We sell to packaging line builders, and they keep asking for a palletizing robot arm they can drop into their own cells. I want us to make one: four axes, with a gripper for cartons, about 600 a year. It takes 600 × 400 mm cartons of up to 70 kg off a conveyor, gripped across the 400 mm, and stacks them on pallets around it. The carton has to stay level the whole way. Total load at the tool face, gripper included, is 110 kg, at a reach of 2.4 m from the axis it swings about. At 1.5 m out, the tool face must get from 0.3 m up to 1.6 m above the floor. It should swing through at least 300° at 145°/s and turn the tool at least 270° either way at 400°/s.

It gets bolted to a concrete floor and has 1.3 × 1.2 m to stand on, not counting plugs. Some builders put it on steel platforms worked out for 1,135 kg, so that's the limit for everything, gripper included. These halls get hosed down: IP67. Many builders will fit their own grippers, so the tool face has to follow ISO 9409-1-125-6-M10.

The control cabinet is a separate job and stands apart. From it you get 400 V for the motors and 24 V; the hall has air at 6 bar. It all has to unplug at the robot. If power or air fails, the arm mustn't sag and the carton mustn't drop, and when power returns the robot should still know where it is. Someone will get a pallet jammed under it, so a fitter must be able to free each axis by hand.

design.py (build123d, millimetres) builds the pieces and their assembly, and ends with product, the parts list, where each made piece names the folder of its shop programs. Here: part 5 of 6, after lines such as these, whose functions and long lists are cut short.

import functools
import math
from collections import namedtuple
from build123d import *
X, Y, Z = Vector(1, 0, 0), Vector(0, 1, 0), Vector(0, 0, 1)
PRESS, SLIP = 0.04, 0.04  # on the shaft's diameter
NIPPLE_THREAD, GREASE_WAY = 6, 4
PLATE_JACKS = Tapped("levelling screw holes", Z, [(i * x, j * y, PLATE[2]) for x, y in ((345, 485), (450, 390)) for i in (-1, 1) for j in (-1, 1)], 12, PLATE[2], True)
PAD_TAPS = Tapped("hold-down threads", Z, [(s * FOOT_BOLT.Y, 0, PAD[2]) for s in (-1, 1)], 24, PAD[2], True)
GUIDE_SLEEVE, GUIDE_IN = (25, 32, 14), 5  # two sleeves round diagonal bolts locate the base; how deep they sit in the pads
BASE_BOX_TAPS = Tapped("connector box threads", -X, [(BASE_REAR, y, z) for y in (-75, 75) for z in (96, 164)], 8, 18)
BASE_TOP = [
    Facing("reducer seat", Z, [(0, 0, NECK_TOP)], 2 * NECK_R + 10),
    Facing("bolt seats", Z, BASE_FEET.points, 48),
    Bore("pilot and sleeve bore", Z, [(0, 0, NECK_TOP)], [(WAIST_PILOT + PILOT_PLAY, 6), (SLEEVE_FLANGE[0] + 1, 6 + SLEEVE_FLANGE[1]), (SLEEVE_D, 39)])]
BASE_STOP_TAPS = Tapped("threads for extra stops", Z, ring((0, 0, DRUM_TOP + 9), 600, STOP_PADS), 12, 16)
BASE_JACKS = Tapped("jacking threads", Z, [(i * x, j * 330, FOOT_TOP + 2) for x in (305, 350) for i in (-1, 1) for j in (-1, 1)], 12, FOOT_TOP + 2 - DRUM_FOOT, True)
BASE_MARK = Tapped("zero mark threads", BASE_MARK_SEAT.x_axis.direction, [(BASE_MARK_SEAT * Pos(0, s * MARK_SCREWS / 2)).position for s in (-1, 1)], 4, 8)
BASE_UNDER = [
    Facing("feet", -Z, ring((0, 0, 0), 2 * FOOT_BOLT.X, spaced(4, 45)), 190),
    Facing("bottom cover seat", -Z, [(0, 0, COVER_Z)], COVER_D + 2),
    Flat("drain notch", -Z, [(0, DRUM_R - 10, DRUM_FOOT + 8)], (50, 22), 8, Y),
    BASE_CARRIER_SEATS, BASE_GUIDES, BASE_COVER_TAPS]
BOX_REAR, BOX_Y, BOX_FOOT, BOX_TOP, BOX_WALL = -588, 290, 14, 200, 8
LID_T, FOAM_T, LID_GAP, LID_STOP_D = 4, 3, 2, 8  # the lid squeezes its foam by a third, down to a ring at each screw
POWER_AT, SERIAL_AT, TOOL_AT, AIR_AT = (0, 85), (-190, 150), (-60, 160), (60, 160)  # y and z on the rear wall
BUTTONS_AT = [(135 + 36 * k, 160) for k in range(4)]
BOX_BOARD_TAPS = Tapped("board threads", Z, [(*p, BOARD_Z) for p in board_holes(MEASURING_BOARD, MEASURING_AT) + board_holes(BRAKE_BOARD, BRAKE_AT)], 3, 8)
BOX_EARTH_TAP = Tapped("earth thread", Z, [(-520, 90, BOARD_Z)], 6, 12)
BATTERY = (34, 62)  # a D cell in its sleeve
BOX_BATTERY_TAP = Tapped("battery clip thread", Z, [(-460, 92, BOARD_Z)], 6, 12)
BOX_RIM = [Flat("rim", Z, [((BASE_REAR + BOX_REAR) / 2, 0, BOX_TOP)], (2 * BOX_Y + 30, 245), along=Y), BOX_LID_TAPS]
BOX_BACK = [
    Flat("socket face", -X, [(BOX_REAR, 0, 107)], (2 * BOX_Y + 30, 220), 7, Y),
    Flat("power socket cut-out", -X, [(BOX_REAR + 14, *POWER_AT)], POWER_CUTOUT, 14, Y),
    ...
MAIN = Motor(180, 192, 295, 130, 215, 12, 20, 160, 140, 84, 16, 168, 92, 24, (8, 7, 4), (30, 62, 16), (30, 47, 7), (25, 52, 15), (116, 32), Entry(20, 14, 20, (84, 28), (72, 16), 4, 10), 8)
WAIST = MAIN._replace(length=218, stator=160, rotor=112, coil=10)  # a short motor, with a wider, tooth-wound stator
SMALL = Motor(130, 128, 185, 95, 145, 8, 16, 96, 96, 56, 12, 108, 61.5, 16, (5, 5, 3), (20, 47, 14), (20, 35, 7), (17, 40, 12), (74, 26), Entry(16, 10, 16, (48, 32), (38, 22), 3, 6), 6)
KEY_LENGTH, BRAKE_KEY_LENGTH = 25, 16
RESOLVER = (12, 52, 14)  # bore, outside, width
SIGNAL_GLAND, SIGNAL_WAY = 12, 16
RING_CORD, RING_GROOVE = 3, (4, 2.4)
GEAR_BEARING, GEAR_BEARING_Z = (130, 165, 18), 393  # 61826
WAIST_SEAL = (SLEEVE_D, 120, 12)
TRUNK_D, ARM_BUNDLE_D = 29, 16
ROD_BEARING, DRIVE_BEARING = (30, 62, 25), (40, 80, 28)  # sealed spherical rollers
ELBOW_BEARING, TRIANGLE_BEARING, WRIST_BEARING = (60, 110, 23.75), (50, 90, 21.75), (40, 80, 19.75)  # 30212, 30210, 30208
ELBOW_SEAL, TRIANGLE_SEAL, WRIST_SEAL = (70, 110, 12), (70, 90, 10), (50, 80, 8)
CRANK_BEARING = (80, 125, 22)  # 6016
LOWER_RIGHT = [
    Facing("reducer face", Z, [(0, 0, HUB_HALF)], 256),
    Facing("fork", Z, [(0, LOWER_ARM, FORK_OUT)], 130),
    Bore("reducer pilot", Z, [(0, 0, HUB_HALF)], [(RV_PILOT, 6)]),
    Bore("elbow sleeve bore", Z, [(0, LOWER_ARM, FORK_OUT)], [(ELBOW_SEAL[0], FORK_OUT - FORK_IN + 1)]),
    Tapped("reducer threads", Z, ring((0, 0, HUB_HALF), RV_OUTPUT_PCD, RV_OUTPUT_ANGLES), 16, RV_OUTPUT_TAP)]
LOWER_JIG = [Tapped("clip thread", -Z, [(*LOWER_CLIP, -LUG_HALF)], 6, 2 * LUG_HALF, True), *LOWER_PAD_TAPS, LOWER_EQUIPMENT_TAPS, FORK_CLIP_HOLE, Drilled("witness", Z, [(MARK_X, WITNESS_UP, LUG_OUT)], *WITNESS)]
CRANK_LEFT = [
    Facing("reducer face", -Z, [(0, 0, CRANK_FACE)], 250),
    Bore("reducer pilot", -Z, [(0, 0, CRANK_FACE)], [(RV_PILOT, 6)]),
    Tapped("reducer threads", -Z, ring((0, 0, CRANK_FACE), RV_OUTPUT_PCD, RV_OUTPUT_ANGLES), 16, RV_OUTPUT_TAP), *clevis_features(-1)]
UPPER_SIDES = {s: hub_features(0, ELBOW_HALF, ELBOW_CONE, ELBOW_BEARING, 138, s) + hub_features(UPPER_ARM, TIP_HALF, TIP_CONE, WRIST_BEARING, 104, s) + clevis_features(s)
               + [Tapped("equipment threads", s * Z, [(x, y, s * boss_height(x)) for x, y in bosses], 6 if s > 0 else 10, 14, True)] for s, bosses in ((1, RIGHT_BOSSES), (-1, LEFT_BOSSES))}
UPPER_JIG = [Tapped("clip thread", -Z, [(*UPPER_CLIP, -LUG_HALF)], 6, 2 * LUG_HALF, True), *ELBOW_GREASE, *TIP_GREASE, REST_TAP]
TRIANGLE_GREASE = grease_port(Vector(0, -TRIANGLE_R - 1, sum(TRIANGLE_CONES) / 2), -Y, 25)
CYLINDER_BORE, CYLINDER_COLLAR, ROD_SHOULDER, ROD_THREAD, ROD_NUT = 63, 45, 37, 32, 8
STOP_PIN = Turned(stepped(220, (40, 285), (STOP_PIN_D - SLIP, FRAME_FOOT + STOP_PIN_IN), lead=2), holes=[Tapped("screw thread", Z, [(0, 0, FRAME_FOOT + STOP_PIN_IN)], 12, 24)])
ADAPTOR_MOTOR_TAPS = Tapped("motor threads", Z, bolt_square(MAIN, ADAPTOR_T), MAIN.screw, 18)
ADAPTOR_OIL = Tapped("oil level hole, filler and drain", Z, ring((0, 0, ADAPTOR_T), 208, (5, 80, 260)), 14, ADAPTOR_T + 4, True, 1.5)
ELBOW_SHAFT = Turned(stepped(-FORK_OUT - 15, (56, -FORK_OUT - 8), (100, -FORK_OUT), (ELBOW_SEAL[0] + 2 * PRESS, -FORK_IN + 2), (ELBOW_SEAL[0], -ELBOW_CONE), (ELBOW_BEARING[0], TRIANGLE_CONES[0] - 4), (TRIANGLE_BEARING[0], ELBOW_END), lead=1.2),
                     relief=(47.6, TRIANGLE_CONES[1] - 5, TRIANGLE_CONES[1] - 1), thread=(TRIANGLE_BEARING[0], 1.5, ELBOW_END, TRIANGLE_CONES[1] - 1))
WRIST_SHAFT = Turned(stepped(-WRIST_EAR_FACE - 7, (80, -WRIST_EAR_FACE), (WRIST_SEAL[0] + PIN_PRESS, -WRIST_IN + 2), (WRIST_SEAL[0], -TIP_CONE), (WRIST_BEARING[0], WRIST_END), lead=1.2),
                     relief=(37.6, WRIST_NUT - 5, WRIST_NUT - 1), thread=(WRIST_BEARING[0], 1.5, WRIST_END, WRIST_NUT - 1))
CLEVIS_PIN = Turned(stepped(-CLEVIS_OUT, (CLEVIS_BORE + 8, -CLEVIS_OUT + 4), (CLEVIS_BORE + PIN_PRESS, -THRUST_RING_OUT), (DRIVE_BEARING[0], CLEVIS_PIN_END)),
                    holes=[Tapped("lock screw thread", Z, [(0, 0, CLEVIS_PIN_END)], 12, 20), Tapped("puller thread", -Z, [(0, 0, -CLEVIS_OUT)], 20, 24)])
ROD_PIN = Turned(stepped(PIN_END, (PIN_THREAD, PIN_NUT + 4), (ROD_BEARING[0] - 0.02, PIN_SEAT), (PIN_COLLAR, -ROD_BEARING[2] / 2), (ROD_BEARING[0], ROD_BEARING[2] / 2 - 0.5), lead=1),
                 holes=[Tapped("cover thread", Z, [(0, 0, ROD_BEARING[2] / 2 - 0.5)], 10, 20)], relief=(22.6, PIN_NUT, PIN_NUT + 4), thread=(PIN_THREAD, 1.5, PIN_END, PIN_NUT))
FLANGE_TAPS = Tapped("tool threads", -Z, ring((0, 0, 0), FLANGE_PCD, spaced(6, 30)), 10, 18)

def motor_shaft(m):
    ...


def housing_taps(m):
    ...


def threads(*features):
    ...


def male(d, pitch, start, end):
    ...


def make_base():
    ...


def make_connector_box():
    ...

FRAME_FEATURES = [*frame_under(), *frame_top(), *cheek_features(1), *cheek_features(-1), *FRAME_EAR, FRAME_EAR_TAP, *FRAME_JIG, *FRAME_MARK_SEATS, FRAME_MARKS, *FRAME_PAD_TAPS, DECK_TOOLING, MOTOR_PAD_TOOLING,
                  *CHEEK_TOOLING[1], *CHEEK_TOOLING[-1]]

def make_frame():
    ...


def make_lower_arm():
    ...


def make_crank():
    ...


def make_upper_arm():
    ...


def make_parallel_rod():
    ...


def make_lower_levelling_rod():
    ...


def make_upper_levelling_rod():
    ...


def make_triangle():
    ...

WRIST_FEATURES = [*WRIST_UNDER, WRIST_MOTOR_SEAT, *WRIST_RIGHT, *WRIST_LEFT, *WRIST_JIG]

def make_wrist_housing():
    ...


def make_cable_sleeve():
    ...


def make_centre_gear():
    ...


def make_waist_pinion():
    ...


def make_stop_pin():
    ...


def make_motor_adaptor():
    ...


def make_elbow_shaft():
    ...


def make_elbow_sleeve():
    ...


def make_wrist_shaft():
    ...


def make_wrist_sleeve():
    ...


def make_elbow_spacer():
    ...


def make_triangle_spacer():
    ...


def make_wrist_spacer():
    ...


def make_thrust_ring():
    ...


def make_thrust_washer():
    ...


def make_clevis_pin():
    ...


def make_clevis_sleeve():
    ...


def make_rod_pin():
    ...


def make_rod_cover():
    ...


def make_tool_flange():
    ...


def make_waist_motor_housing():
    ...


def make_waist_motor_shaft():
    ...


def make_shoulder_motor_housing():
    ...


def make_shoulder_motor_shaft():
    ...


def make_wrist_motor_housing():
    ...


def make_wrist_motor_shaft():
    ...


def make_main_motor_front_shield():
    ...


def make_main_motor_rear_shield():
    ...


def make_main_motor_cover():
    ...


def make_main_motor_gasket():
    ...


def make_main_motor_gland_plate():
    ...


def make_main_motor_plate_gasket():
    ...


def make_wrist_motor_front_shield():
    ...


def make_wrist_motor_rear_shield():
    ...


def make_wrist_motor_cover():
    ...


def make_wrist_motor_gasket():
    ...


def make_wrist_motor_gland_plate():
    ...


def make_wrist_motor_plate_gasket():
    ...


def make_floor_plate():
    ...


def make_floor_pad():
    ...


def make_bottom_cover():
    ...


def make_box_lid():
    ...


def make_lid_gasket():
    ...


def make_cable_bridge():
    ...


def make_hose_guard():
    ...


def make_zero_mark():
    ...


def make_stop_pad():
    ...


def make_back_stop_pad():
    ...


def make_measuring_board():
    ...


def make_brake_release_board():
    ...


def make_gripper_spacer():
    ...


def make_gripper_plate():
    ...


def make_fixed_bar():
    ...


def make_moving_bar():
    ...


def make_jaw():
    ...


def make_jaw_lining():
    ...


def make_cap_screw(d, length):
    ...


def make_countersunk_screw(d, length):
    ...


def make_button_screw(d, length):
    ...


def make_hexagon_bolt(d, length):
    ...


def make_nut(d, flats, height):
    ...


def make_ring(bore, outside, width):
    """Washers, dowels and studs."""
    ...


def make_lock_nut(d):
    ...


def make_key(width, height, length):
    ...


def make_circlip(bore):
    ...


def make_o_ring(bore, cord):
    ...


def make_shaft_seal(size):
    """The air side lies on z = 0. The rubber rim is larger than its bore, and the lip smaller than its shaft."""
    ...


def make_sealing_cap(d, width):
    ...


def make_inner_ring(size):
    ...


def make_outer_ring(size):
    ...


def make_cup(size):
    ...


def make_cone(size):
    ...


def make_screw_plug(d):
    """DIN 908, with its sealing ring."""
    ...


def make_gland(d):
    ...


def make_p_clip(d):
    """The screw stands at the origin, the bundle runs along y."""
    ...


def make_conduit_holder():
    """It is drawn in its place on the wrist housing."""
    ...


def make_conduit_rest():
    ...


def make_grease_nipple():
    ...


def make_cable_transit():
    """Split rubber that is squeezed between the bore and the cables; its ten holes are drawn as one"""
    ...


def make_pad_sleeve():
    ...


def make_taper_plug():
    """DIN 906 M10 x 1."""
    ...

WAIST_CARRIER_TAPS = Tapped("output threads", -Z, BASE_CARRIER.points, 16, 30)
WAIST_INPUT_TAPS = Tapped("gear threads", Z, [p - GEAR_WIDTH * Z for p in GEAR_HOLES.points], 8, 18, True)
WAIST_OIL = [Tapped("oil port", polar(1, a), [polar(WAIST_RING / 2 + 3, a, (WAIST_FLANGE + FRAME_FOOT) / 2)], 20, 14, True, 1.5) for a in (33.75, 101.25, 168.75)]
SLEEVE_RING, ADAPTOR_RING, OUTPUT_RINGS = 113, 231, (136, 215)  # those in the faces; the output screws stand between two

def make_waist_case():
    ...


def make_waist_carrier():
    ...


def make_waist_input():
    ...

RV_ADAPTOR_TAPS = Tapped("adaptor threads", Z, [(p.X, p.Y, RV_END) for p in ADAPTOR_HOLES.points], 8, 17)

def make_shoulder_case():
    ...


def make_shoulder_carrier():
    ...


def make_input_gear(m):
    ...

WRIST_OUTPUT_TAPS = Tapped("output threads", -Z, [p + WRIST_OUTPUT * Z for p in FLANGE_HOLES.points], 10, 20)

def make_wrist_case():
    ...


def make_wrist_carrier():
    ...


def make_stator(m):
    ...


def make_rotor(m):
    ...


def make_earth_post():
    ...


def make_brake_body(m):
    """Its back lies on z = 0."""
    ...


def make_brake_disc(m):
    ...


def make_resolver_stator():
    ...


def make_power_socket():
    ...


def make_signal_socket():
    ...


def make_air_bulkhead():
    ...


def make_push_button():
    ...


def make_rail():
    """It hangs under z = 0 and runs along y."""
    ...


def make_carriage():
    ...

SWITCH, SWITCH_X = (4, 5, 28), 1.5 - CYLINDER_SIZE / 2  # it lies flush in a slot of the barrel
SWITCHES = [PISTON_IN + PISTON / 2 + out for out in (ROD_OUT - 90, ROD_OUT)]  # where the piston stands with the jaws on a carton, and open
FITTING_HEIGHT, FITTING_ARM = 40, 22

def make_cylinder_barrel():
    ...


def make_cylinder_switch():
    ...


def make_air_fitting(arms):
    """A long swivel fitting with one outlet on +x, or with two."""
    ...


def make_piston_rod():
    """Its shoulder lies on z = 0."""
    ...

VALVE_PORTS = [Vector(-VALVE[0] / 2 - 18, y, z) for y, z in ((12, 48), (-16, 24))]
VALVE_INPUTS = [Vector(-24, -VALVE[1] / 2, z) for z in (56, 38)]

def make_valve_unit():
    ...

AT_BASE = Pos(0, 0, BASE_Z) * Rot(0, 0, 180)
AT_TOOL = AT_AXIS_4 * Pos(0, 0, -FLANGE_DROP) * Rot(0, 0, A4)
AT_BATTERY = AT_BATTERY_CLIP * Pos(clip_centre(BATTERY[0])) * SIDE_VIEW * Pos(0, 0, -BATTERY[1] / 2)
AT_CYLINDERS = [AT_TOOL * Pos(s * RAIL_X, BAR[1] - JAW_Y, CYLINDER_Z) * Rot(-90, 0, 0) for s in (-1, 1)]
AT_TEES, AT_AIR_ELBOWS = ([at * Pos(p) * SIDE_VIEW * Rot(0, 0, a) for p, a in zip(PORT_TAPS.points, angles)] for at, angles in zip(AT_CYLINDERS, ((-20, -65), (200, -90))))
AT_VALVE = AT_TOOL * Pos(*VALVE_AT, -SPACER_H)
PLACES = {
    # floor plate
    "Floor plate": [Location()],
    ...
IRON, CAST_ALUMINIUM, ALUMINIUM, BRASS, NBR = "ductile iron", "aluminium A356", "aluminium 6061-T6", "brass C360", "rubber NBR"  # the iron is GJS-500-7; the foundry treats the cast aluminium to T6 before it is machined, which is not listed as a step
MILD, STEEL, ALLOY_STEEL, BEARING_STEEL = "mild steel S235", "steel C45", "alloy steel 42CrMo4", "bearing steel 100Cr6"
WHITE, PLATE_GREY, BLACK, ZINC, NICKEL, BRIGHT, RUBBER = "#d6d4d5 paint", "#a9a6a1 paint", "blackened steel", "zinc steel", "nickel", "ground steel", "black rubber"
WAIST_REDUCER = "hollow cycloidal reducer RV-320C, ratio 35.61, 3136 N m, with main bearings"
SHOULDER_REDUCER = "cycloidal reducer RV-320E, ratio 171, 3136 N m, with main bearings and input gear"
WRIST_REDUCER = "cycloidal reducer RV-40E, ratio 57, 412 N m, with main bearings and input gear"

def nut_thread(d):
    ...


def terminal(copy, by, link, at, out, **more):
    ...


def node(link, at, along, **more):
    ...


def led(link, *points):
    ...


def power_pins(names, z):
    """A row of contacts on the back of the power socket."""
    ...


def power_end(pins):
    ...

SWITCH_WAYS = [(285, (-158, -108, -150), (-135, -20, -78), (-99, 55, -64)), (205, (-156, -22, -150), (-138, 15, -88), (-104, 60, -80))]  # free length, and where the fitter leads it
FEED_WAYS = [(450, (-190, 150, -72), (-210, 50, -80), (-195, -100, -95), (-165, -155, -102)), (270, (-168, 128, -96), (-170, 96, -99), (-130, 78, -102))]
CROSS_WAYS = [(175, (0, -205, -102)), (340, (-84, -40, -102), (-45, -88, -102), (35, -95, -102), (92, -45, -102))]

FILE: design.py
def air_hose(name, start, end, length, *points):
    return {"name": name, "ends": {"start": start, "end": end}, "runs": [["start", length, *led(AT_TOOL, *points), "end"]], "cables": [{"kind": "blue PU hose 8x6", "d": 8, "from": "start", "to": "end"}]}


def small_harnesses():
    after = {"after": "Power socket screw-1"}
    serial = (("+24V", "red", 0.2), ("GND", "black", 0.2), ("A", "yellow", 0.03), ("B", "green", 0.03), ("PTC0", "white", 0.01), ("PTC4", "brown", 0.01))
    supply = (("+24V", "red"), ("RELEASE", "orange"), ("GND", "blue"))
    earth_x, earth_y, earth_z = BOX_EARTH_TAP.points[0]
    return [
        {"name": "Serial line", **after,
         "ends": {"socket": terminal("Signal socket-1", "solder", AT_BASE, (BOX_REAR + 14, *SERIAL_AT), X, row=Y, pitch=2.5), "board": {"board": "Measuring board-1", "ref": "J1"}},
         "runs": [{"via": ["socket", 130, "board"], "cover": "twisted"}], "wires": [[net, f"socket.{j}", f"board.{j}", f"AWG24 {colour}", amps] for j, (net, colour, amps) in enumerate(serial, 1)]},
        {"name": "Brake supply", **after,
         "ends": {"socket": power_end(power_pins([None] * 5 + [net for net, _ in supply], -9)), "board": {"board": "Brake release board-1", "ref": "J1"}},
         "runs": [["socket", 210, *led(AT_BASE, (-535, 70, 75), (-505, 160, 80)), "board"]], "wires": [[net, f"socket.{net}", f"board.{j}", f"0.75 mm2 {colour}", 3] for j, (net, colour) in enumerate(supply, 1)]},
        {"name": "Earth", **after,
         "ends": {"socket": power_end(power_pins([None] * 2 + ["PE"], -9)), "screw": terminal("Earth screw-1", "ring M6", AT_BASE, (earth_x, earth_y, earth_z + 0.7), -Y, row=Z)},
         "runs": [["socket", 130, "screw"]], "wires": [["PE", "socket.PE", "screw.1", "4 mm2 green-yellow"]]},
        {"name": "Brake buttons", **after,
         "ends": {"board": {"board": "Brake release board-1", "ref": "J3", "keyed": "red housing"},
                  **{f"button {k}": terminal(f"Brake release button-{k}", "solder", AT_BASE, (BOX_REAR + 24, *p), X, row=Z, pitch=6) for k, p in enumerate(BUTTONS_AT, 1)}},
         "holds": {"fan": node(AT_BASE, (-500, 200, 125), Z)},
         "runs": [{"via": ["board", 90, "fan"], "cover": "ties"}, *[["fan", length, f"button {k}"] for k, length in enumerate((110, 85, 80, 95), 1)]],
         "wires": [[net, f"board.{2 * k - 2 + j}", f"button {k}.{j}", f"AWG22 {colour}", 0.83] for k in (1, 2, 3, 4) for j, net, colour in ((1, "+24V", "red"), (2, f"BRAKE{k}", "white"))]},
        {"name": "Battery lead", **after,
         "ends": {"cell": terminal("Battery-1", "lead", AT_BATTERY, (0, 0, BATTERY[1]), Z, row=X, pitch=3), "board": {"board": "Measuring board-1", "ref": "J6"}},
         "runs": [{"via": ["cell", 280, "board"], "cover": "twisted"}], "wires": [["CELL", "cell.1", "board.1", "AWG24 red", 0.1], ["GND", "cell.2", "board.2", "AWG24 black", 0.1]]},
        *[{"name": f"Cylinder switch lead {k}",
           "ends": {"switch": terminal(f"Cylinder switch-{k}", "mould", AT_CYLINDERS[0], (SWITCH_X, 0, z + 10), -X), "valve": terminal("Valve unit-1", "M8 3", AT_VALVE, socket, -Y, keyed="numbered sleeve")},
           "runs": [["switch", length, *led(AT_TOOL, *points), "valve"]], "cables": [{"kind": "3x0.14 sensor cable", "d": 2.9, "from": "switch", "to": "valve", "amps": 0.02}]}
          for k, (z, socket, (length, *points)) in enumerate(zip(SWITCHES, VALVE_INPUTS, SWITCH_WAYS), 1)],
        *[air_hose(f"Gripper hose {k}", terminal("Valve unit-1", "fitting", AT_VALVE, port, -X), terminal(f"Air tee-{k}", "fitting", tee, (-FITTING_ARM, 0, FITTING_HEIGHT), -X), *hose_way)
          for k, (port, tee, hose_way) in enumerate(zip(VALVE_PORTS, AT_TEES, FEED_WAYS), 1)],
        *[air_hose(f"Cross hose {k}", *[terminal(f"{name}-{k}", "fitting", at, (FITTING_ARM, 0, FITTING_HEIGHT), X) for name, at in (("Air tee", tee), ("Air elbow", elbow))], *hose_way)
          for k, (tee, elbow, hose_way) in enumerate(zip(AT_TEES, AT_AIR_ELBOWS, CROSS_WAYS), 1)]]


if __name__ == "__main__":
    assembly = Compound(children=[
        *[place * make_floor_plate() for place in PLACES["Floor plate"]],  # Floor plate
        *[place * make_floor_pad() for place in PLACES["Floor pad"]],  # Floor pad
        *[place * make_ring(0, 16, 62) for place in PLACES["Anchor stud"]],  # Anchor stud
        *[place * make_ring(17, 30, 3) for place in PLACES["Anchor washer"]],  # Anchor washer
        *[place * make_nut(16, 24, 14.8) for place in PLACES["Anchor nut"]],  # Anchor nut
        *[place * make_ring(GUIDE_SLEEVE[0], GUIDE_SLEEVE[1] - SLIP, GUIDE_SLEEVE[2]) for place in PLACES["Guide sleeve"]],  # Guide sleeve
        *[place * make_ring(25, 44, 10) for place in PLACES["Hold-down washer"]],  # Hold-down washer
        *[place * make_cap_screw(24, 80) for place in PLACES["Hold-down bolt"]],  # Hold-down bolt
        *[place * make_base() for place in PLACES["Base"]],  # Base
        *[place * make_hexagon_bolt(12, 12) for place in PLACES["Stop thread bolt"]],  # Stop thread bolt
        *[place * make_bottom_cover() for place in PLACES["Bottom cover"]],  # Bottom cover
        *[place * make_cap_screw(6, 12) for place in PLACES["Bottom cover screw"]],  # Bottom cover screw
        *[place * make_connector_box() for place in PLACES["Connector box"]],  # Connector box
        *[place * make_ring(8.7, 14, 1) for place in PLACES["Box screw seal"]],  # Box screw seal
        *[place * make_cap_screw(8, 30) for place in PLACES["Box screw"]],  # Box screw
        *[place * make_cable_transit() for place in PLACES["Cable transit"]],  # Cable transit
        *[place * make_lid_gasket() for place in PLACES["Lid gasket"]],  # Lid gasket
        *[place * make_ring(5.3, LID_STOP_D, LID_GAP) for place in PLACES["Lid stop ring"]],  # Lid stop ring
        *[place * make_box_lid() for place in PLACES["Box lid"]],  # Box lid
        *[place * make_button_screw(5, 16) for place in PLACES["Lid screw"]],  # Lid screw
        *[place * make_measuring_board() for place in PLACES["Measuring board"]],  # Measuring board
        *[place * make_brake_release_board() for place in PLACES["Brake release board"]],  # Brake release board
        *[place * make_cap_screw(3, 8) for place in PLACES["Board screw"]],  # Board screw
        *[place * make_ring(0, *BATTERY) for place in PLACES["Battery"]],  # Battery
        *[place * make_p_clip(BATTERY[0]) for place in PLACES["Battery clip"]],  # Battery clip
        *[place * make_cap_screw(6, 12) for place in PLACES["Battery clip screw"]],  # Battery clip screw
        *[place * make_power_socket() for place in PLACES["Power socket"]],  # Power socket
        *[place * make_cap_screw(4, 12) for place in PLACES["Power socket screw"]],  # Power socket screw
        *[place * make_signal_socket() for place in PLACES["Signal socket"]],  # Signal socket
        *[place * make_air_bulkhead() for place in PLACES["Air bulkhead"]],  # Air bulkhead
        *[place * make_push_button() for place in PLACES["Brake release button"]],  # Brake release button
        *[place * make_ring(6.4, 11, 0.7) for place in PLACES["Earth lock washer"]],  # Earth lock washer
        *[place * make_cap_screw(6, 10) for place in PLACES["Earth screw"]],  # Earth screw
        *[place * make_cable_sleeve() for place in PLACES["Cable sleeve"]],  # Cable sleeve
        *[place * make_waist_carrier() for place in PLACES["Waist reducer carrier"]],  # Waist reducer carrier
        *[place * make_waist_case() for place in PLACES["Waist reducer case"]],  # Waist reducer case
        *[place * make_waist_input() for place in PLACES["Waist reducer input"]],  # Waist reducer input
        *[place * make_cap_screw(16, 60) for place in PLACES["Waist carrier screw"]],  # Waist carrier screw
        *[place * make_cap_screw(12, 65) for place in PLACES["Waist case screw"]],  # Waist case screw
        *[place * make_o_ring(365, RING_CORD) for place in PLACES["Waist O-ring"]],  # Waist O-ring
        *[place * make_o_ring(SLEEVE_RING, RING_CORD) for place in PLACES["Sleeve O-ring"]],  # Sleeve O-ring
        *[place * make_screw_plug(20) for place in PLACES["Waist oil plug"]],  # Waist oil plug
        *[place * make_screw_plug(14) for place in PLACES["Level plug"]],  # Level plug
        *[place * make_centre_gear() for place in PLACES["Centre gear"]],  # Centre gear
        *[place * make_cap_screw(8, 30) for place in PLACES["Centre gear screw"]],  # Centre gear screw
        *[place * make_outer_ring(GEAR_BEARING) for place in PLACES["Gear bearing outer ring"]],  # Gear bearing outer ring
        *[place * make_inner_ring(GEAR_BEARING) for place in PLACES["Gear bearing inner ring"]],  # Gear bearing inner ring
        *[place * make_waist_pinion() for place in PLACES["Waist pinion"]],  # Waist pinion
        *[place * make_ring(8.4, 30, 3) for place in PLACES["Pinion washer"]],  # Pinion washer
        *[place * make_cap_screw(8, 20) for place in PLACES["Pinion screw"]],  # Pinion screw
        *[place * make_frame() for place in PLACES["Frame"]],  # Frame
        *[place * make_shaft_seal(WAIST_SEAL) for place in PLACES["Sleeve seal"]],  # Sleeve seal
        *[place * make_stop_pin() for place in PLACES["Stop pin"]],  # Stop pin
        *[place * make_cap_screw(12, 50) for place in PLACES["Stop pin screw"]],  # Stop pin screw
        *[place * make_shoulder_case() for place in PLACES["Shoulder reducer case"]],  # Shoulder reducer case
        *[place * make_shoulder_carrier() for place in PLACES["Shoulder reducer carrier"]],  # Shoulder reducer carrier
        *[place * make_input_gear(MAIN) for place in PLACES["Shoulder input gear"]],  # Shoulder input gear
        *[place * make_cap_screw(8, 50) for place in PLACES["Shoulder input screw"]],  # Shoulder input screw
        *[place * make_cap_screw(12, 50) for place in PLACES["Shoulder case screw"]],  # Shoulder case screw
        *[place * make_cap_screw(16, 100) for place in PLACES["Shoulder output screw"]],  # Shoulder output screw
        *[place * make_o_ring(279, RING_CORD) for place in PLACES["Shoulder O-ring"]],  # Shoulder O-ring
        *[place * make_o_ring(ADAPTOR_RING, RING_CORD) for place in PLACES["Adaptor O-ring"]],  # Adaptor O-ring
        *[place * make_o_ring(OUTPUT_RINGS[0], RING_CORD) for place in PLACES["Inner output O-ring"]],  # Inner output O-ring
        *[place * make_o_ring(OUTPUT_RINGS[1], RING_CORD) for place in PLACES["Outer output O-ring"]],  # Outer output O-ring
        *[place * make_motor_adaptor() for place in PLACES["Motor adaptor"]],  # Motor adaptor
        *[place * make_cap_screw(8, 35) for place in PLACES["Adaptor screw"]],  # Adaptor screw
        *[place * make_screw_plug(14) for place in PLACES["Shoulder oil plug"]],  # Shoulder oil plug
        *[place * make_lower_arm() for place in PLACES["Lower arm"]],  # Lower arm
        *[place * make_crank() for place in PLACES["Crank"]],  # Crank
        *[place * make_outer_ring(CRANK_BEARING) for place in PLACES["Crank bearing outer ring"]],  # Crank bearing outer ring
        *[place * make_inner_ring(CRANK_BEARING) for place in PLACES["Crank bearing inner ring"]],  # Crank bearing inner ring
        *[place * make_stop_pad() for place in PLACES["Stop pad"]],  # Stop pad
        *[place * make_back_stop_pad() for place in PLACES["Back stop pad"]],  # Back stop pad
        *[place * make_pad_sleeve() for place in PLACES["Stop pad sleeve"]],  # Stop pad sleeve
        *[place * make_button_screw(6, 16) for place in PLACES["Stop pad screw"]],  # Stop pad screw
        *[place * make_zero_mark() for place in PLACES["Zero mark"]],  # Zero mark
        *[place * make_button_screw(4, 8) for place in PLACES["Zero mark screw"]],  # Zero mark screw
        *[place * make_cap_screw(8, 12) for place in PLACES["Equipment screw"]],  # Equipment screw
        *[place * make_parallel_rod() for place in PLACES["Parallel rod"]],  # Parallel rod
        *[place * make_outer_ring(DRIVE_BEARING) for place in PLACES["Drive bearing outer ring"]],  # Drive bearing outer ring
        *[place * make_inner_ring(DRIVE_BEARING) for place in PLACES["Drive bearing inner ring"]],  # Drive bearing inner ring
        *[place * make_circlip(80) for place in PLACES["Drive circlip"]],  # Drive circlip
        *[place * make_thrust_ring() for place in PLACES["Thrust ring"]],  # Thrust ring
        *[place * make_clevis_pin() for place in PLACES["Clevis pin"]],  # Clevis pin
        *[place * make_clevis_sleeve() for place in PLACES["Clevis sleeve"]],  # Clevis sleeve
        *[place * make_cap_screw(12, 25) for place in PLACES["Clevis screw"]],  # Clevis screw
        *[place * make_upper_arm() for place in PLACES["Upper arm"]],  # Upper arm
        *[place * make_cup(ELBOW_BEARING) for place in PLACES["Elbow bearing cup"]],  # Elbow bearing cup
        *[place * make_cone(ELBOW_BEARING) for place in PLACES["Elbow bearing cone"]],  # Elbow bearing cone
        *[place * make_elbow_spacer() for place in PLACES["Elbow spacer"]],  # Elbow spacer
        *[place * make_shaft_seal(ELBOW_SEAL) for place in PLACES["Elbow seal"]],  # Elbow seal
        *[place * make_elbow_shaft() for place in PLACES["Elbow shaft"]],  # Elbow shaft
        *[place * make_elbow_sleeve() for place in PLACES["Elbow sleeve"]],  # Elbow sleeve
        *[place * make_lock_nut(50) for place in PLACES["Elbow lock nut"]],  # Elbow lock nut
        *[place * make_grease_nipple() for place in PLACES["Grease nipple"]],  # Grease nipple
        *[place * make_triangle() for place in PLACES["Triangle"]],  # Triangle
        *[place * make_cup(TRIANGLE_BEARING) for place in PLACES["Triangle bearing cup"]],  # Triangle bearing cup
        *[place * make_cone(TRIANGLE_BEARING) for place in PLACES["Triangle bearing cone"]],  # Triangle bearing cone
        *[place * make_triangle_spacer() for place in PLACES["Triangle spacer"]],  # Triangle spacer
        *[place * make_shaft_seal(TRIANGLE_SEAL) for place in PLACES["Triangle seal"]],  # Triangle seal
        *[place * make_sealing_cap(90, 10) for place in PLACES["Triangle cap"]],  # Triangle cap
        *[place * make_lower_levelling_rod() for place in PLACES["Lower levelling rod"]],  # Lower levelling rod
        *[place * make_upper_levelling_rod() for place in PLACES["Upper levelling rod"]],  # Upper levelling rod
        *[place * make_outer_ring(ROD_BEARING) for place in PLACES["Rod bearing outer ring"]],  # Rod bearing outer ring
        *[place * make_inner_ring(ROD_BEARING) for place in PLACES["Rod bearing inner ring"]],  # Rod bearing inner ring
        *[place * make_circlip(62) for place in PLACES["Rod circlip"]],  # Rod circlip
        *[place * make_thrust_washer() for place in PLACES["Thrust washer"]],  # Thrust washer
        *[place * make_rod_pin() for place in PLACES["Rod pin"]],  # Rod pin
        *[place * make_lock_nut(25) for place in PLACES["Rod pin lock nut"]],  # Rod pin lock nut
        *[place * make_rod_cover() for place in PLACES["Rod cover"]],  # Rod cover
        *[place * make_countersunk_screw(10, 30) for place in PLACES["Rod cover screw"]],  # Rod cover screw
        *[place * make_wrist_housing() for place in PLACES["Wrist housing"]],  # Wrist housing
        *[place * make_cup(WRIST_BEARING) for place in PLACES["Wrist bearing cup"]],  # Wrist bearing cup
        *[place * make_cone(WRIST_BEARING) for place in PLACES["Wrist bearing cone"]],  # Wrist bearing cone
        *[place * make_wrist_spacer() for place in PLACES["Wrist spacer"]],  # Wrist spacer
        *[place * make_shaft_seal(WRIST_SEAL) for place in PLACES["Wrist seal"]],  # Wrist seal
        *[place * make_wrist_shaft() for place in PLACES["Wrist shaft"]],  # Wrist shaft
        *[place * make_wrist_sleeve() for place in PLACES["Wrist sleeve"]],  # Wrist sleeve
        *[place * make_lock_nut(40) for place in PLACES["Wrist lock nut"]],  # Wrist lock nut
        *[place * make_sealing_cap(72, 8) for place in PLACES["Wrist cap"]],  # Wrist cap
        *[place * make_wrist_case() for place in PLACES["Wrist reducer case"]],  # Wrist reducer case
        *[place * make_wrist_carrier() for place in PLACES["Wrist reducer carrier"]],  # Wrist reducer carrier
        *[place * make_input_gear(SMALL) for place in PLACES["Wrist input gear"]],  # Wrist input gear
        *[place * make_cap_screw(5, 30) for place in PLACES["Wrist input screw"]],  # Wrist input screw
        *[place * make_cap_screw(8, 50) for place in PLACES["Wrist case screw"]],  # Wrist case screw
        *[place * make_taper_plug() for place in PLACES["Wrist oil plug"]],  # Wrist oil plug
        *[place * make_o_ring(155, RING_CORD) for place in PLACES["Wrist O-ring"]],  # Wrist O-ring
        *[place * make_tool_flange() for place in PLACES["Tool flange"]],  # Tool flange
        *[place * make_cap_screw(10, 40) for place in PLACES["Flange screw"]],  # Flange screw
        *[place * make_waist_motor_housing() for place in PLACES["Waist motor housing"]],  # Waist motor housing
        *[place * make_waist_motor_shaft() for place in PLACES["Waist motor shaft"]],  # Waist motor shaft
        *[place * make_stator(WAIST) for place in PLACES["Waist motor stator"]],  # Waist motor stator
        *[place * make_rotor(WAIST) for place in PLACES["Waist motor rotor"]],  # Waist motor rotor
        *[place * make_shoulder_motor_housing() for place in PLACES["Shoulder motor housing"]],  # Shoulder motor housing
        *[place * make_shoulder_motor_shaft() for place in PLACES["Shoulder motor shaft"]],  # Shoulder motor shaft
        *[place * make_stator(MAIN) for place in PLACES["Shoulder motor stator"]],  # Shoulder motor stator
        *[place * make_rotor(MAIN) for place in PLACES["Shoulder motor rotor"]],  # Shoulder motor rotor
        *[place * make_main_motor_front_shield() for place in PLACES["Main motor front shield"]],  # Main motor front shield
        *[place * make_main_motor_rear_shield() for place in PLACES["Main motor rear shield"]],  # Main motor rear shield
        *[place * make_main_motor_gasket() for place in PLACES["Main motor gasket"]],  # Main motor gasket
        *[place * make_main_motor_cover() for place in PLACES["Main motor cover"]],  # Main motor cover
        *[place * make_cap_screw(5, 20) for place in PLACES["Main motor shield screw"]],  # Main motor shield screw
        *[place * make_countersunk_screw(5, 25) for place in PLACES["Main motor side screw"]],  # Main motor side screw
        *[place * make_countersunk_screw(5, 20) for place in PLACES["Main motor cover screw"]],  # Main motor cover screw
        *[place * make_cap_screw(12, 35) for place in PLACES["Main motor flange screw"]],  # Main motor flange screw
        *[place * make_o_ring(136, RING_CORD) for place in PLACES["Main motor O-ring"]],  # Main motor O-ring
        *[place * make_shaft_seal(MAIN.seal) for place in PLACES["Main motor seal"]],  # Main motor seal
        *[place * make_outer_ring(MAIN.front) for place in PLACES["Main motor front bearing outer ring"]],  # Main motor front bearing outer ring
        *[place * make_inner_ring(MAIN.front) for place in PLACES["Main motor front bearing inner ring"]],  # Main motor front bearing inner ring
        *[place * make_outer_ring(MAIN.rear) for place in PLACES["Main motor rear bearing outer ring"]],  # Main motor rear bearing outer ring
        *[place * make_inner_ring(MAIN.rear) for place in PLACES["Main motor rear bearing inner ring"]],  # Main motor rear bearing inner ring
        *[place * make_key(*MAIN.key[:2], KEY_LENGTH) for place in PLACES["Main motor gear key"]],  # Main motor gear key
        *[place * make_key(*MAIN.key[:2], BRAKE_KEY_LENGTH) for place in PLACES["Main motor brake key"]],  # Main motor brake key
        *[place * make_brake_body(MAIN) for place in PLACES["Main motor brake"]],  # Main motor brake
        *[place * make_brake_disc(MAIN) for place in PLACES["Main motor brake disc"]],  # Main motor brake disc
        *[place * make_cap_screw(5, 40) for place in PLACES["Main motor brake screw"]],  # Main motor brake screw
        *[place * make_resolver_stator() for place in PLACES["Main motor resolver"]],  # Main motor resolver
        *[place * make_ring(RESOLVER[0], 30, RESOLVER[2]) for place in PLACES["Main motor resolver rotor"]],  # Main motor resolver rotor
        *[place * make_cap_screw(3, 8) for place in PLACES["Main motor resolver screw"]],  # Main motor resolver screw
        *[place * make_main_motor_plate_gasket() for place in PLACES["Main motor plate gasket"]],  # Main motor plate gasket
        *[place * make_main_motor_gland_plate() for place in PLACES["Main motor gland plate"]],  # Main motor gland plate
        *[place * make_cap_screw(4, 16) for place in PLACES["Main motor plate screw"]],  # Main motor plate screw
        *[place * make_gland(MAIN.entry.gland) for place in PLACES["Main motor power gland"]],  # Main motor power gland
        *[place * make_gland(SIGNAL_GLAND) for place in PLACES["Main motor signal gland"]],  # Main motor signal gland
        *[place * make_wrist_motor_housing() for place in PLACES["Wrist motor housing"]],  # Wrist motor housing
        *[place * make_wrist_motor_shaft() for place in PLACES["Wrist motor shaft"]],  # Wrist motor shaft
        *[place * make_stator(SMALL) for place in PLACES["Wrist motor stator"]],  # Wrist motor stator
        *[place * make_rotor(SMALL) for place in PLACES["Wrist motor rotor"]],  # Wrist motor rotor
        *[place * make_wrist_motor_front_shield() for place in PLACES["Wrist motor front shield"]],  # Wrist motor front shield
        *[place * make_wrist_motor_rear_shield() for place in PLACES["Wrist motor rear shield"]],  # Wrist motor rear shield
        *[place * make_wrist_motor_gasket() for place in PLACES["Wrist motor gasket"]],  # Wrist motor gasket
        *[place * make_wrist_motor_cover() for place in PLACES["Wrist motor cover"]],  # Wrist motor cover
        *[place * make_cap_screw(5, 20) for place in PLACES["Wrist motor shield screw"]],  # Wrist motor shield screw
        *[place * make_countersunk_screw(5, 25) for place in PLACES["Wrist motor side screw"]],  # Wrist motor side screw
        *[place * make_countersunk_screw(5, 16) for place in PLACES["Wrist motor cover screw"]],  # Wrist motor cover screw
        *[place * make_cap_screw(8, 30) for place in PLACES["Wrist motor flange screw"]],  # Wrist motor flange screw
        *[place * make_o_ring(101, RING_CORD) for place in PLACES["Wrist motor O-ring"]],  # Wrist motor O-ring
        *[place * make_shaft_seal(SMALL.seal) for place in PLACES["Wrist motor seal"]],  # Wrist motor seal
        *[place * make_outer_ring(SMALL.front) for place in PLACES["Wrist motor front bearing outer ring"]],  # Wrist motor front bearing outer ring
        *[place * make_inner_ring(SMALL.front) for place in PLACES["Wrist motor front bearing inner ring"]],  # Wrist motor front bearing inner ring
        *[place * make_outer_ring(SMALL.rear) for place in PLACES["Wrist motor rear bearing outer ring"]],  # Wrist motor rear bearing outer ring
        *[place * make_inner_ring(SMALL.rear) for place in PLACES["Wrist motor rear bearing inner ring"]],  # Wrist motor rear bearing inner ring
        *[place * make_key(*SMALL.key[:2], KEY_LENGTH) for place in PLACES["Wrist motor gear key"]],  # Wrist motor gear key
        *[place * make_key(*SMALL.key[:2], BRAKE_KEY_LENGTH) for place in PLACES["Wrist motor brake key"]],  # Wrist motor brake key
        *[place * make_brake_body(SMALL) for place in PLACES["Wrist motor brake"]],  # Wrist motor brake
        *[place * make_brake_disc(SMALL) for place in PLACES["Wrist motor brake disc"]],  # Wrist motor brake disc
        *[place * make_cap_screw(5, 35) for place in PLACES["Wrist motor brake screw"]],  # Wrist motor brake screw
        *[place * make_resolver_stator() for place in PLACES["Wrist motor resolver"]],  # Wrist motor resolver
        *[place * make_ring(RESOLVER[0], 30, RESOLVER[2]) for place in PLACES["Wrist motor resolver rotor"]],  # Wrist motor resolver rotor
        *[place * make_cap_screw(3, 8) for place in PLACES["Wrist motor resolver screw"]],  # Wrist motor resolver screw
        *[place * make_wrist_motor_plate_gasket() for place in PLACES["Wrist motor plate gasket"]],  # Wrist motor plate gasket
        *[place * make_wrist_motor_gland_plate() for place in PLACES["Wrist motor gland plate"]],  # Wrist motor gland plate
        *[place * make_cap_screw(3, 12) for place in PLACES["Wrist motor plate screw"]],  # Wrist motor plate screw
        *[place * make_gland(SMALL.entry.gland) for place in PLACES["Wrist motor power gland"]],  # Wrist motor power gland
        *[place * make_gland(SIGNAL_GLAND) for place in PLACES["Wrist motor signal gland"]],  # Wrist motor signal gland
        *[place * make_earth_post() for place in PLACES["Earth post"]],  # Earth post
        *[place * make_ring(4.3, 8, 0.5) for place in PLACES["Motor earth lock washer"]],  # Motor earth lock washer
        *[place * make_cap_screw(4, 8) for place in PLACES["Motor earth screw"]],  # Motor earth screw
        *[place * make_cable_bridge() for place in PLACES["Cable bridge"]],  # Cable bridge
        *[place * make_cap_screw(6, 10) for place in PLACES["Bridge screw"]],  # Bridge screw
        *[place * make_p_clip(TRUNK_D) for place in PLACES["Trunk clip"]],  # Trunk clip
        *[place * make_p_clip(ARM_BUNDLE_D) for place in PLACES["Arm clip"]],  # Arm clip
        *[place * make_cap_screw(6, 16) for place in PLACES["Trunk clip screw"]],  # Trunk clip screw
        *[place * make_cap_screw(6, 40) for place in PLACES["Fork clip screw"]],  # Fork clip screw
        *[place * make_nut(6, 10, 7) for place in PLACES["Clip nut"]],  # Clip nut
        *[place * make_cap_screw(6, 10) for place in PLACES["Arm clip screw"]],  # Arm clip screw
        *[place * make_conduit_holder() for place in PLACES["Conduit holder"]],  # Conduit holder
        *[place * make_conduit_rest() for place in PLACES["Conduit rest"]],  # Conduit rest
        *[place * make_cap_screw(6, 16) for place in PLACES["Conduit rest screw"]],  # Conduit rest screw
        *[place * make_ring(0, 10, 24) for place in PLACES["Tool dowel"]],  # Tool dowel
        *[place * make_gripper_spacer() for place in PLACES["Gripper spacer"]],  # Gripper spacer
        *[place * make_gripper_plate() for place in PLACES["Gripper plate"]],  # Gripper plate
        *[place * make_cap_screw(10, 150) for place in PLACES["Tool screw"]],  # Tool screw
        *[place * make_rail() for place in PLACES["Rail"]],  # Rail
        *[place * make_carriage() for place in PLACES["Carriage"]],  # Carriage
        *[place * make_cap_screw(5, 20) for place in PLACES["Rail screw"]],  # Rail screw
        *[place * make_moving_bar() for place in PLACES["Moving bar"]],  # Moving bar
        *[place * make_cap_screw(5, 35) for place in PLACES["Carriage screw"]],  # Carriage screw
        *[place * make_fixed_bar() for place in PLACES["Fixed bar"]],  # Fixed bar
        *[place * make_cap_screw(8, 30) for place in PLACES["Fixed bar screw"]],  # Fixed bar screw
        *[place * make_cylinder_barrel() for place in PLACES["Cylinder barrel"]],  # Cylinder barrel
        *[place * make_piston_rod() for place in PLACES["Piston rod"]],  # Piston rod
        *[place * make_nut(16, 24, ROD_NUT) for place in PLACES["Piston rod nut"]],  # Piston rod nut
        *[place * make_cap_screw(8, 40) for place in PLACES["Cylinder screw"]],  # Cylinder screw
        *[place * make_cylinder_switch() for place in PLACES["Cylinder switch"]],  # Cylinder switch
        *[place * make_air_fitting(2) for place in PLACES["Air tee"]],  # Air tee
        *[place * make_air_fitting(1) for place in PLACES["Air elbow"]],  # Air elbow
        *[place * make_jaw() for place in PLACES["Jaw"]],  # Jaw
        *[place * make_jaw_lining() for place in PLACES["Jaw lining"]],  # Jaw lining
        *[place * make_countersunk_screw(8, 25) for place in PLACES["Jaw screw"]],  # Jaw screw
        *[place * make_valve_unit() for place in PLACES["Valve unit"]],  # Valve unit
        *[place * make_hose_guard() for place in PLACES["Hose guard"]],  # Hose guard
        *[place * make_cap_screw(6, 16) for place in PLACES["Gripper fitting screw"]],  # Gripper fitting screw
    ])

    pieces = {
        "Floor plate": {"folder": "floor_plate", "material": MILD, "finish": PLATE_GREY, "threads": threads(PLATE_JACKS)},
        "Floor pad": {"folder": "floor_pad", "material": MILD, "finish": PLATE_GREY, "threads": threads(PAD_TAPS)},
        "Anchor stud": {"bought": "chemical anchor stud M16, the part above the floor", "material": STEEL, "finish": ZINC, "threads": male(16, 2, 0, 62)},
        "Anchor washer": {"bought": "ISO7089 M16", "finish": ZINC},
        "Anchor nut": {"bought": "ISO4032 M16", "finish": ZINC},
        "Guide sleeve": {"bought": "hardened locating sleeve 25 x 32 x 14", "material": STEEL, "finish": BLACK},
        "Hold-down washer": {"bought": "hardened thick washer 25 x 44 x 10", "material": STEEL, "finish": BLACK},
        "Hold-down bolt": {"bought": "socket head cap screw ISO 4762 M24 x 80, grade 8.8", "material": STEEL, "finish": BLACK, "threads": male(24, 3, 0, -80)},

        "Base": {"folder": "base", "material": IRON, "finish": WHITE, "threads": threads(*BASE_TOP, *BASE_UNDER, BASE_BOX_TAPS, BASE_STOP_TAPS, BASE_JACKS, BASE_MARK)},
        "Stop thread bolt": {"bought": "ISO4017 M12x12", "finish": BLACK},
        "Bottom cover": {"folder": "bottom_cover", "material": MILD, "finish": ZINC},
        "Bottom cover screw": {"bought": "ISO4762 M6x12"},
        "Connector box": {"folder": "connector_box", "material": CAST_ALUMINIUM, "finish": "#8b9a9b paint", "threads": threads(*BOX_RIM, *BOX_BACK, BOX_BOARD_TAPS, BOX_EARTH_TAP, BOX_BATTERY_TAP)},
        "Box screw seal": {"bought": "bonded seal M8, 8.7 x 14 x 1, nitrile", "material": STEEL, "finish": ZINC},
        "Box screw": {"bought": "ISO4762 M8x30"},
        "Cable transit": {"bought": "split rubber EMC cable transit 76 for ten cables, with a conductive layer that earths their screens, IP67", "material": NBR, "finish": RUBBER},
        "Lid gasket": {"folder": "lid_gasket", "material": "foam", "finish": RUBBER},
        "Lid stop ring": {"bought": "spacer ring 5.3 x 8 x 2", "material": STEEL, "finish": ZINC},
        "Box lid": {"folder": "box_lid", "material": "aluminium 5052-H32", "finish": "#e3e6ea paint"},
        "Lid screw": {"bought": "ISO7380 M5x16", "finish": ZINC},
        "Measuring board": {"folder": "measuring_board", "material": "FR4", "finish": "green plastic"},
        "Brake release board": {"folder": "brake_release_board", "material": "FR4", "finish": "green plastic"},
        "Board screw": {"bought": "ISO4762 M3x8"},
        "Battery": {"bought": "primary lithium battery 3.6 V 17 Ah, size D, with fuse, protection diode, lead and plug", "material": STEEL, "finish": "blue plastic", "grams": 105},
        "Battery clip": {"bought": "rubber-lined P-clip 34 x 15", "material": STEEL, "finish": ZINC, "grams": 28},
        "Battery clip screw": {"bought": "ISO4762 M6x12"},
        "Power socket": {"bought": "heavy-duty bulkhead socket 16B, 32 poles + PE, 500 V 16 A", "material": "aluminium A380", "finish": "grey paint", "grams": 210},
        "Power socket screw": {"bought": "ISO4762 M4x12"},
        "Signal socket": {"bought": "circular panel socket M23, 6 poles, M20 thread, IP67", "material": BRASS, "finish": NICKEL, "grams": 45, "threads": male(20, 1.5, 0, -14)},
        "Air bulkhead": {"bought": "push-in bulkhead union for 8 mm hose, M16x1", "material": BRASS, "finish": NICKEL, "grams": 30, "threads": male(16, 1, 0, -22)},
        "Brake release button": {"bought": "panel push button 16 mm with guard collar, momentary, 24 V 2 A, IP67", "material": BRASS, "finish": NICKEL, "grams": 18, "threads": male(16, 1, 0, -24)},
        "Earth lock washer": {"bought": "serrated lock washer DIN 6798 A 6.4", "material": "spring steel", "finish": ZINC},
        "Earth screw": {"bought": "ISO4762 M6x10"},
        "Cable sleeve": {"folder": "cable_sleeve", "material": "structural steel S355", "finish": BRIGHT},
        "Waist reducer carrier": {"bought": WAIST_REDUCER, "material": STEEL, "finish": BRIGHT, "grams": 46000, "threads": threads(WAIST_CARRIER_TAPS)},
        "Waist reducer case": {"bought": WAIST_REDUCER, "material": STEEL, "finish": WHITE, "grams": 33000, "threads": threads(*WAIST_OIL)},
        "Waist reducer input": {"bought": WAIST_REDUCER, "material": STEEL, "finish": BRIGHT, "grams": 5000, "threads": threads(WAIST_INPUT_TAPS)},
        "Waist carrier screw": {"bought": "ISO4762 M16x60"},
        "Waist case screw": {"bought": "ISO4762 M12x65", "finish": WHITE},
        "Waist O-ring": {"bought": "ORING 365x3"},
        "Sleeve O-ring": {"bought": "ORING 113x3"},
        "Waist oil plug": {"bought": "screw plug DIN 908 M20x1.5 with sealing ring", "material": STEEL, "finish": BLACK, "threads": male(20, 1.5, 0, -12)},
        "Level plug": {"bought": "screw plug DIN 908 M14x1.5 with sealing ring", "material": STEEL, "finish": ZINC, "threads": male(14, 1.5, 0, -12)},
        "Centre gear": {"folder": "centre_gear", "material": ALLOY_STEEL, "finish": BRIGHT},
        "Centre gear screw": {"bought": "ISO4762 M8x30"},
        "Gear bearing outer ring": {"bought": "deep groove ball bearing 61826, 130 x 165 x 18", "material": BEARING_STEEL, "finish": BRIGHT, "grams": 604},
        "Gear bearing inner ring": {"bought": "deep groove ball bearing 61826, 130 x 165 x 18", "material": BEARING_STEEL, "finish": BRIGHT, "grams": 326},
        "Waist pinion": {"folder": "waist_pinion", "material": ALLOY_STEEL, "finish": BRIGHT},
        "Pinion washer": {"bought": "heavy washer 8.4 x 30 x 3", "material": STEEL, "finish": BRIGHT},
        "Pinion screw": {"bought": "ISO4762 M8x20"},
        "Frame": {"folder": "frame", "material": IRON, "finish": WHITE, "threads": threads(*FRAME_FEATURES)},
        "Sleeve seal": {"bought": "rotary shaft seal 100 x 120 x 12, type A, nbr", "material": NBR, "finish": RUBBER, "grams": 90},
        "Stop pin": {"folder": "stop_pin", "material": ALLOY_STEEL, "finish": ZINC, "threads": threads(*STOP_PIN.holes)},
        "Stop pin screw": {"bought": "ISO4762 M12x50"},
        "Shoulder reducer case": {"bought": SHOULDER_REDUCER, "material": STEEL, "finish": WHITE, "grams": 15000, "threads": threads(RV_ADAPTOR_TAPS)},
        "Shoulder reducer carrier": {"bought": SHOULDER_REDUCER, "material": STEEL, "finish": BRIGHT, "grams": 28800},
        "Shoulder input gear": {"bought": SHOULDER_REDUCER, "material": STEEL, "finish": BRIGHT, "grams": 450},
        "Shoulder input screw": {"bought": "ISO4762 M8x50"},
        "Shoulder case screw": {"bought": "ISO4762 M12x50", "finish": WHITE},
        "Shoulder output screw": {"bought": "ISO4762 M16x100"},
        "Shoulder O-ring": {"bought": "ORING 279x3"},
        "Adaptor O-ring": {"bought": "ORING 231x3"},
        "Inner output O-ring": {"bought": "ORING 136x3"},
        "Outer output O-ring": {"bought": "ORING 215x3"},
        "Motor adaptor": {"folder": "motor_adaptor", "material": IRON, "finish": WHITE, "threads": threads(ADAPTOR_MOTOR_TAPS, ADAPTOR_OIL)},
        "Adaptor screw": {"bought": "ISO4762 M8x35", "finish": WHITE},
        "Shoulder oil plug": {"bought": "screw plug DIN 908 M14x1.5 with sealing ring", "material": STEEL, "finish": ZINC, "threads": male(14, 1.5, 0, -12)},
        "Lower arm": {"folder": "lower_arm", "material": IRON, "finish": WHITE, "threads": threads(*LOWER_RIGHT, *LOWER_JIG)},
        "Crank": {"folder": "crank", "material": IRON, "finish": WHITE, "threads": threads(*CRANK_LEFT)},
        "Crank bearing outer ring": {"bought": "deep groove ball bearing 6016-2RS, 80 x 125 x 22", "material": BEARING_STEEL, "finish": BRIGHT, "grams": 559},
        "Crank bearing inner ring": {"bought": "deep groove ball bearing 6016-2RS, 80 x 125 x 22", "material": BEARING_STEEL, "finish": BRIGHT, "grams": 301},
        "Stop pad": {"folder": "stop_pad", "material": NBR, "finish": "grey rubber"},
        "Back stop pad": {"folder": "back_stop_pad", "material": NBR, "finish": "grey rubber"},
        "Stop pad sleeve": {"bought": "flanged compression limiter M6 x 4", "material": STEEL, "finish": ZINC},
        "Stop pad screw": {"bought": "ISO7380 M6x16"},
        "Zero mark": {"folder": "zero_mark", "material": "stainless steel 304", "finish": "stainless steel"},
        "Zero mark screw": {"bought": "ISO7380 M4x8", "finish": BLACK},
        "Equipment screw": {"bought": "ISO4762 M8x12", "finish": BLACK},
        "Parallel rod": {"folder": "parallel_rod", "material": IRON, "finish": WHITE},
        "Drive bearing outer ring": {"bought": "sealed spherical roller bearing BS2-2208, 40 x 80 x 28", "material": BEARING_STEEL, "finish": BRIGHT, "grams": 370},
        "Drive bearing inner ring": {"bought": "sealed spherical roller bearing BS2-2208, 40 x 80 x 28", "material": BEARING_STEEL, "finish": BRIGHT, "grams": 200},
        "Drive circlip": {"bought": "internal circlip DIN 472 80 x 2.5", "material": "spring steel", "finish": BLACK, "flexible": True},
        "Thrust ring": {"folder": "thrust_ring", "material": "phosphor bronze", "finish": "bronze"},
        "Clevis pin": {"folder": "clevis_pin", "material": ALLOY_STEEL, "finish": WHITE, "threads": threads(*CLEVIS_PIN.holes)},
        "Clevis sleeve": {"folder": "clevis_sleeve", "material": ALLOY_STEEL, "finish": ZINC},
        "Clevis screw": {"bought": "ISO4762 M12x25"},
        "Upper arm": {"folder": "upper_arm", "material": IRON, "finish": WHITE, "threads": threads(*UPPER_SIDES[1], *UPPER_SIDES[-1], *UPPER_JIG)},
        "Elbow bearing cup": {"bought": "taper roller bearing 30212 P5 in a preloaded pair, 60 x 110 x 23.75", "material": BEARING_STEEL, "finish": BRIGHT, "grams": 293},
        "Elbow bearing cone": {"bought": "taper roller bearing 30212 P5 in a preloaded pair, 60 x 110 x 23.75", "material": BEARING_STEEL, "finish": BRIGHT, "grams": 587},
        "Elbow spacer": {"folder": "elbow_spacer", "material": ALLOY_STEEL, "finish": BRIGHT},
        "Elbow seal": {"bought": "rotary shaft seal 70 x 110 x 12, type A, nbr", "material": NBR, "finish": RUBBER, "grams": 110},
        "Elbow shaft": {"folder": "elbow_shaft", "material": ALLOY_STEEL, "finish": WHITE, "threads": male(*ELBOW_SHAFT.thread)},
        "Elbow sleeve": {"folder": "elbow_sleeve", "material": ALLOY_STEEL, "finish": BRIGHT},
        "Elbow lock nut": {"bought": "lock nut KMK10 with locking screw, M50x1.5", "material": STEEL, "finish": BRIGHT, "threads": nut_thread(50)},
        "Grease nipple": {"bought": "grease nipple DIN 71412 A, M6 taper", "material": STEEL, "finish": ZINC, "threads": male(NIPPLE_THREAD, 1, 0, -5.5)},
        "Triangle": {"folder": "triangle", "material": CAST_ALUMINIUM, "finish": WHITE, "threads": threads(*TRIANGLE_GREASE)},
        "Triangle bearing cup": {"bought": "taper roller bearing 30210 P5 in a preloaded pair, 50 x 90 x 21.75", "material": BEARING_STEEL, "finish": BRIGHT, "grams": 180},
        "Triangle bearing cone": {"bought": "taper roller bearing 30210 P5 in a preloaded pair, 50 x 90 x 21.75", "material": BEARING_STEEL, "finish": BRIGHT, "grams": 360},
        "Triangle spacer": {"folder": "triangle_spacer", "material": ALLOY_STEEL, "finish": BRIGHT},
        "Triangle seal": {"bought": "rotary shaft seal 70 x 90 x 10, type A, nbr", "material": NBR, "finish": RUBBER, "grams": 55},
        "Triangle cap": {"bought": "sealing cap VK 90 x 10", "material": NBR, "finish": WHITE, "grams": 70},
        "Lower levelling rod": {"folder": "lower_levelling_rod", "material": CAST_ALUMINIUM, "finish": WHITE},
        "Upper levelling rod": {"folder": "upper_levelling_rod", "material": CAST_ALUMINIUM, "finish": WHITE},
        "Rod bearing outer ring": {"bought": "sealed spherical roller bearing BS2-2206, 30 x 62 x 25", "material": BEARING_STEEL, "finish": BRIGHT, "grams": 221},
        "Rod bearing inner ring": {"bought": "sealed spherical roller bearing BS2-2206, 30 x 62 x 25", "material": BEARING_STEEL, "finish": BRIGHT, "grams": 119},
        "Rod circlip": {"bought": "internal circlip DIN 472 62 x 2", "material": "spring steel", "finish": BLACK, "flexible": True},
        "Thrust washer": {"folder": "thrust_washer", "material": "acetal (POM)", "finish": "white plastic"},
        "Rod pin": {"folder": "rod_pin", "material": ALLOY_STEEL, "finish": ZINC, "threads": male(*ROD_PIN.thread) + threads(*ROD_PIN.holes)},
        "Rod pin lock nut": {"bought": "lock nut KM5, M25x1.5", "material": STEEL, "finish": BRIGHT, "threads": nut_thread(25)},
        "Rod cover": {"folder": "rod_cover", "material": STEEL, "finish": WHITE},
        "Rod cover screw": {"bought": "ISO10642 M10x30", "finish": WHITE},
        "Wrist housing": {"folder": "wrist_housing", "material": CAST_ALUMINIUM, "finish": WHITE, "threads": threads(*WRIST_FEATURES)},
        "Wrist bearing cup": {"bought": "taper roller bearing 30208 P5 in a preloaded pair, 40 x 80 x 19.75", "material": BEARING_STEEL, "finish": BRIGHT, "grams": 140},
        "Wrist bearing cone": {"bought": "taper roller bearing 30208 P5 in a preloaded pair, 40 x 80 x 19.75", "material": BEARING_STEEL, "finish": BRIGHT, "grams": 280},
        "Wrist spacer": {"folder": "wrist_spacer", "material": ALLOY_STEEL, "finish": BRIGHT},
        "Wrist seal": {"bought": "rotary shaft seal 50 x 80 x 8, type A, nbr", "material": NBR, "finish": RUBBER, "grams": 45},
        "Wrist shaft": {"folder": "wrist_shaft", "material": ALLOY_STEEL, "finish": WHITE, "threads": male(*WRIST_SHAFT.thread)},
        "Wrist sleeve": {"folder": "wrist_sleeve", "material": ALLOY_STEEL, "finish": BRIGHT},
        "Wrist lock nut": {"bought": "lock nut KMK8 with locking screw, M40x1.5", "material": STEEL, "finish": BRIGHT, "threads": nut_thread(40)},
        "Wrist cap": {"bought": "sealing cap VK 72 x 8", "material": NBR, "finish": WHITE, "grams": 45},
        "Wrist reducer case": {"bought": WRIST_REDUCER, "material": STEEL, "finish": WHITE, "grams": 3600},
        "Wrist reducer carrier": {"bought": WRIST_REDUCER, "material": STEEL, "finish": BRIGHT, "grams": 5500, "threads": threads(WRIST_OUTPUT_TAPS)},
        "Wrist input gear": {"bought": WRIST_REDUCER, "material": STEEL, "finish": BRIGHT, "grams": 170},
        "Wrist input screw": {"bought": "ISO4762 M5x30"},
        "Wrist case screw": {"bought": "ISO4762 M8x50", "finish": WHITE},
        "Wrist oil plug": {"bought": "taper screw plug DIN 906 M10x1", "material": STEEL, "finish": ZINC, "threads": male(10, 1, 0, -8)},
        "Wrist O-ring": {"bought": "ORING 155x3"},
        "Tool flange": {"folder": "tool_flange", "material": STEEL, "finish": BLACK, "threads": threads(FLANGE_TAPS)},
        "Flange screw": {"bought": "ISO4762 M10x40"},
        "Waist motor housing": {"folder": "waist_motor_housing", "material": "aluminium 6063-T6", "finish": WHITE, "threads": threads(*housing_taps(WAIST))},
        "Waist motor shaft": {"folder": "waist_motor_shaft", "material": ALLOY_STEEL, "finish": BRIGHT, "threads": threads(*motor_shaft(WAIST).holes)},
        "Waist motor stator": {"bought": "frameless servo motor 400 V, 6 kW, 20 N m, with thermistor", "material": "electrical steel M270-35A", "finish": "copper", "grams": 5900},
        "Waist motor rotor": {"bought": "frameless servo motor 400 V, 6 kW, 20 N m, with thermistor", "material": STEEL, "finish": BRIGHT, "grams": 4300},
        "Shoulder motor housing": {"folder": "shoulder_motor_housing", "material": "aluminium 6063-T6", "finish": WHITE, "threads": threads(*housing_taps(MAIN))},
        "Shoulder motor shaft": {"folder": "shoulder_motor_shaft", "material": ALLOY_STEEL, "finish": BRIGHT, "threads": threads(*motor_shaft(MAIN).holes)},
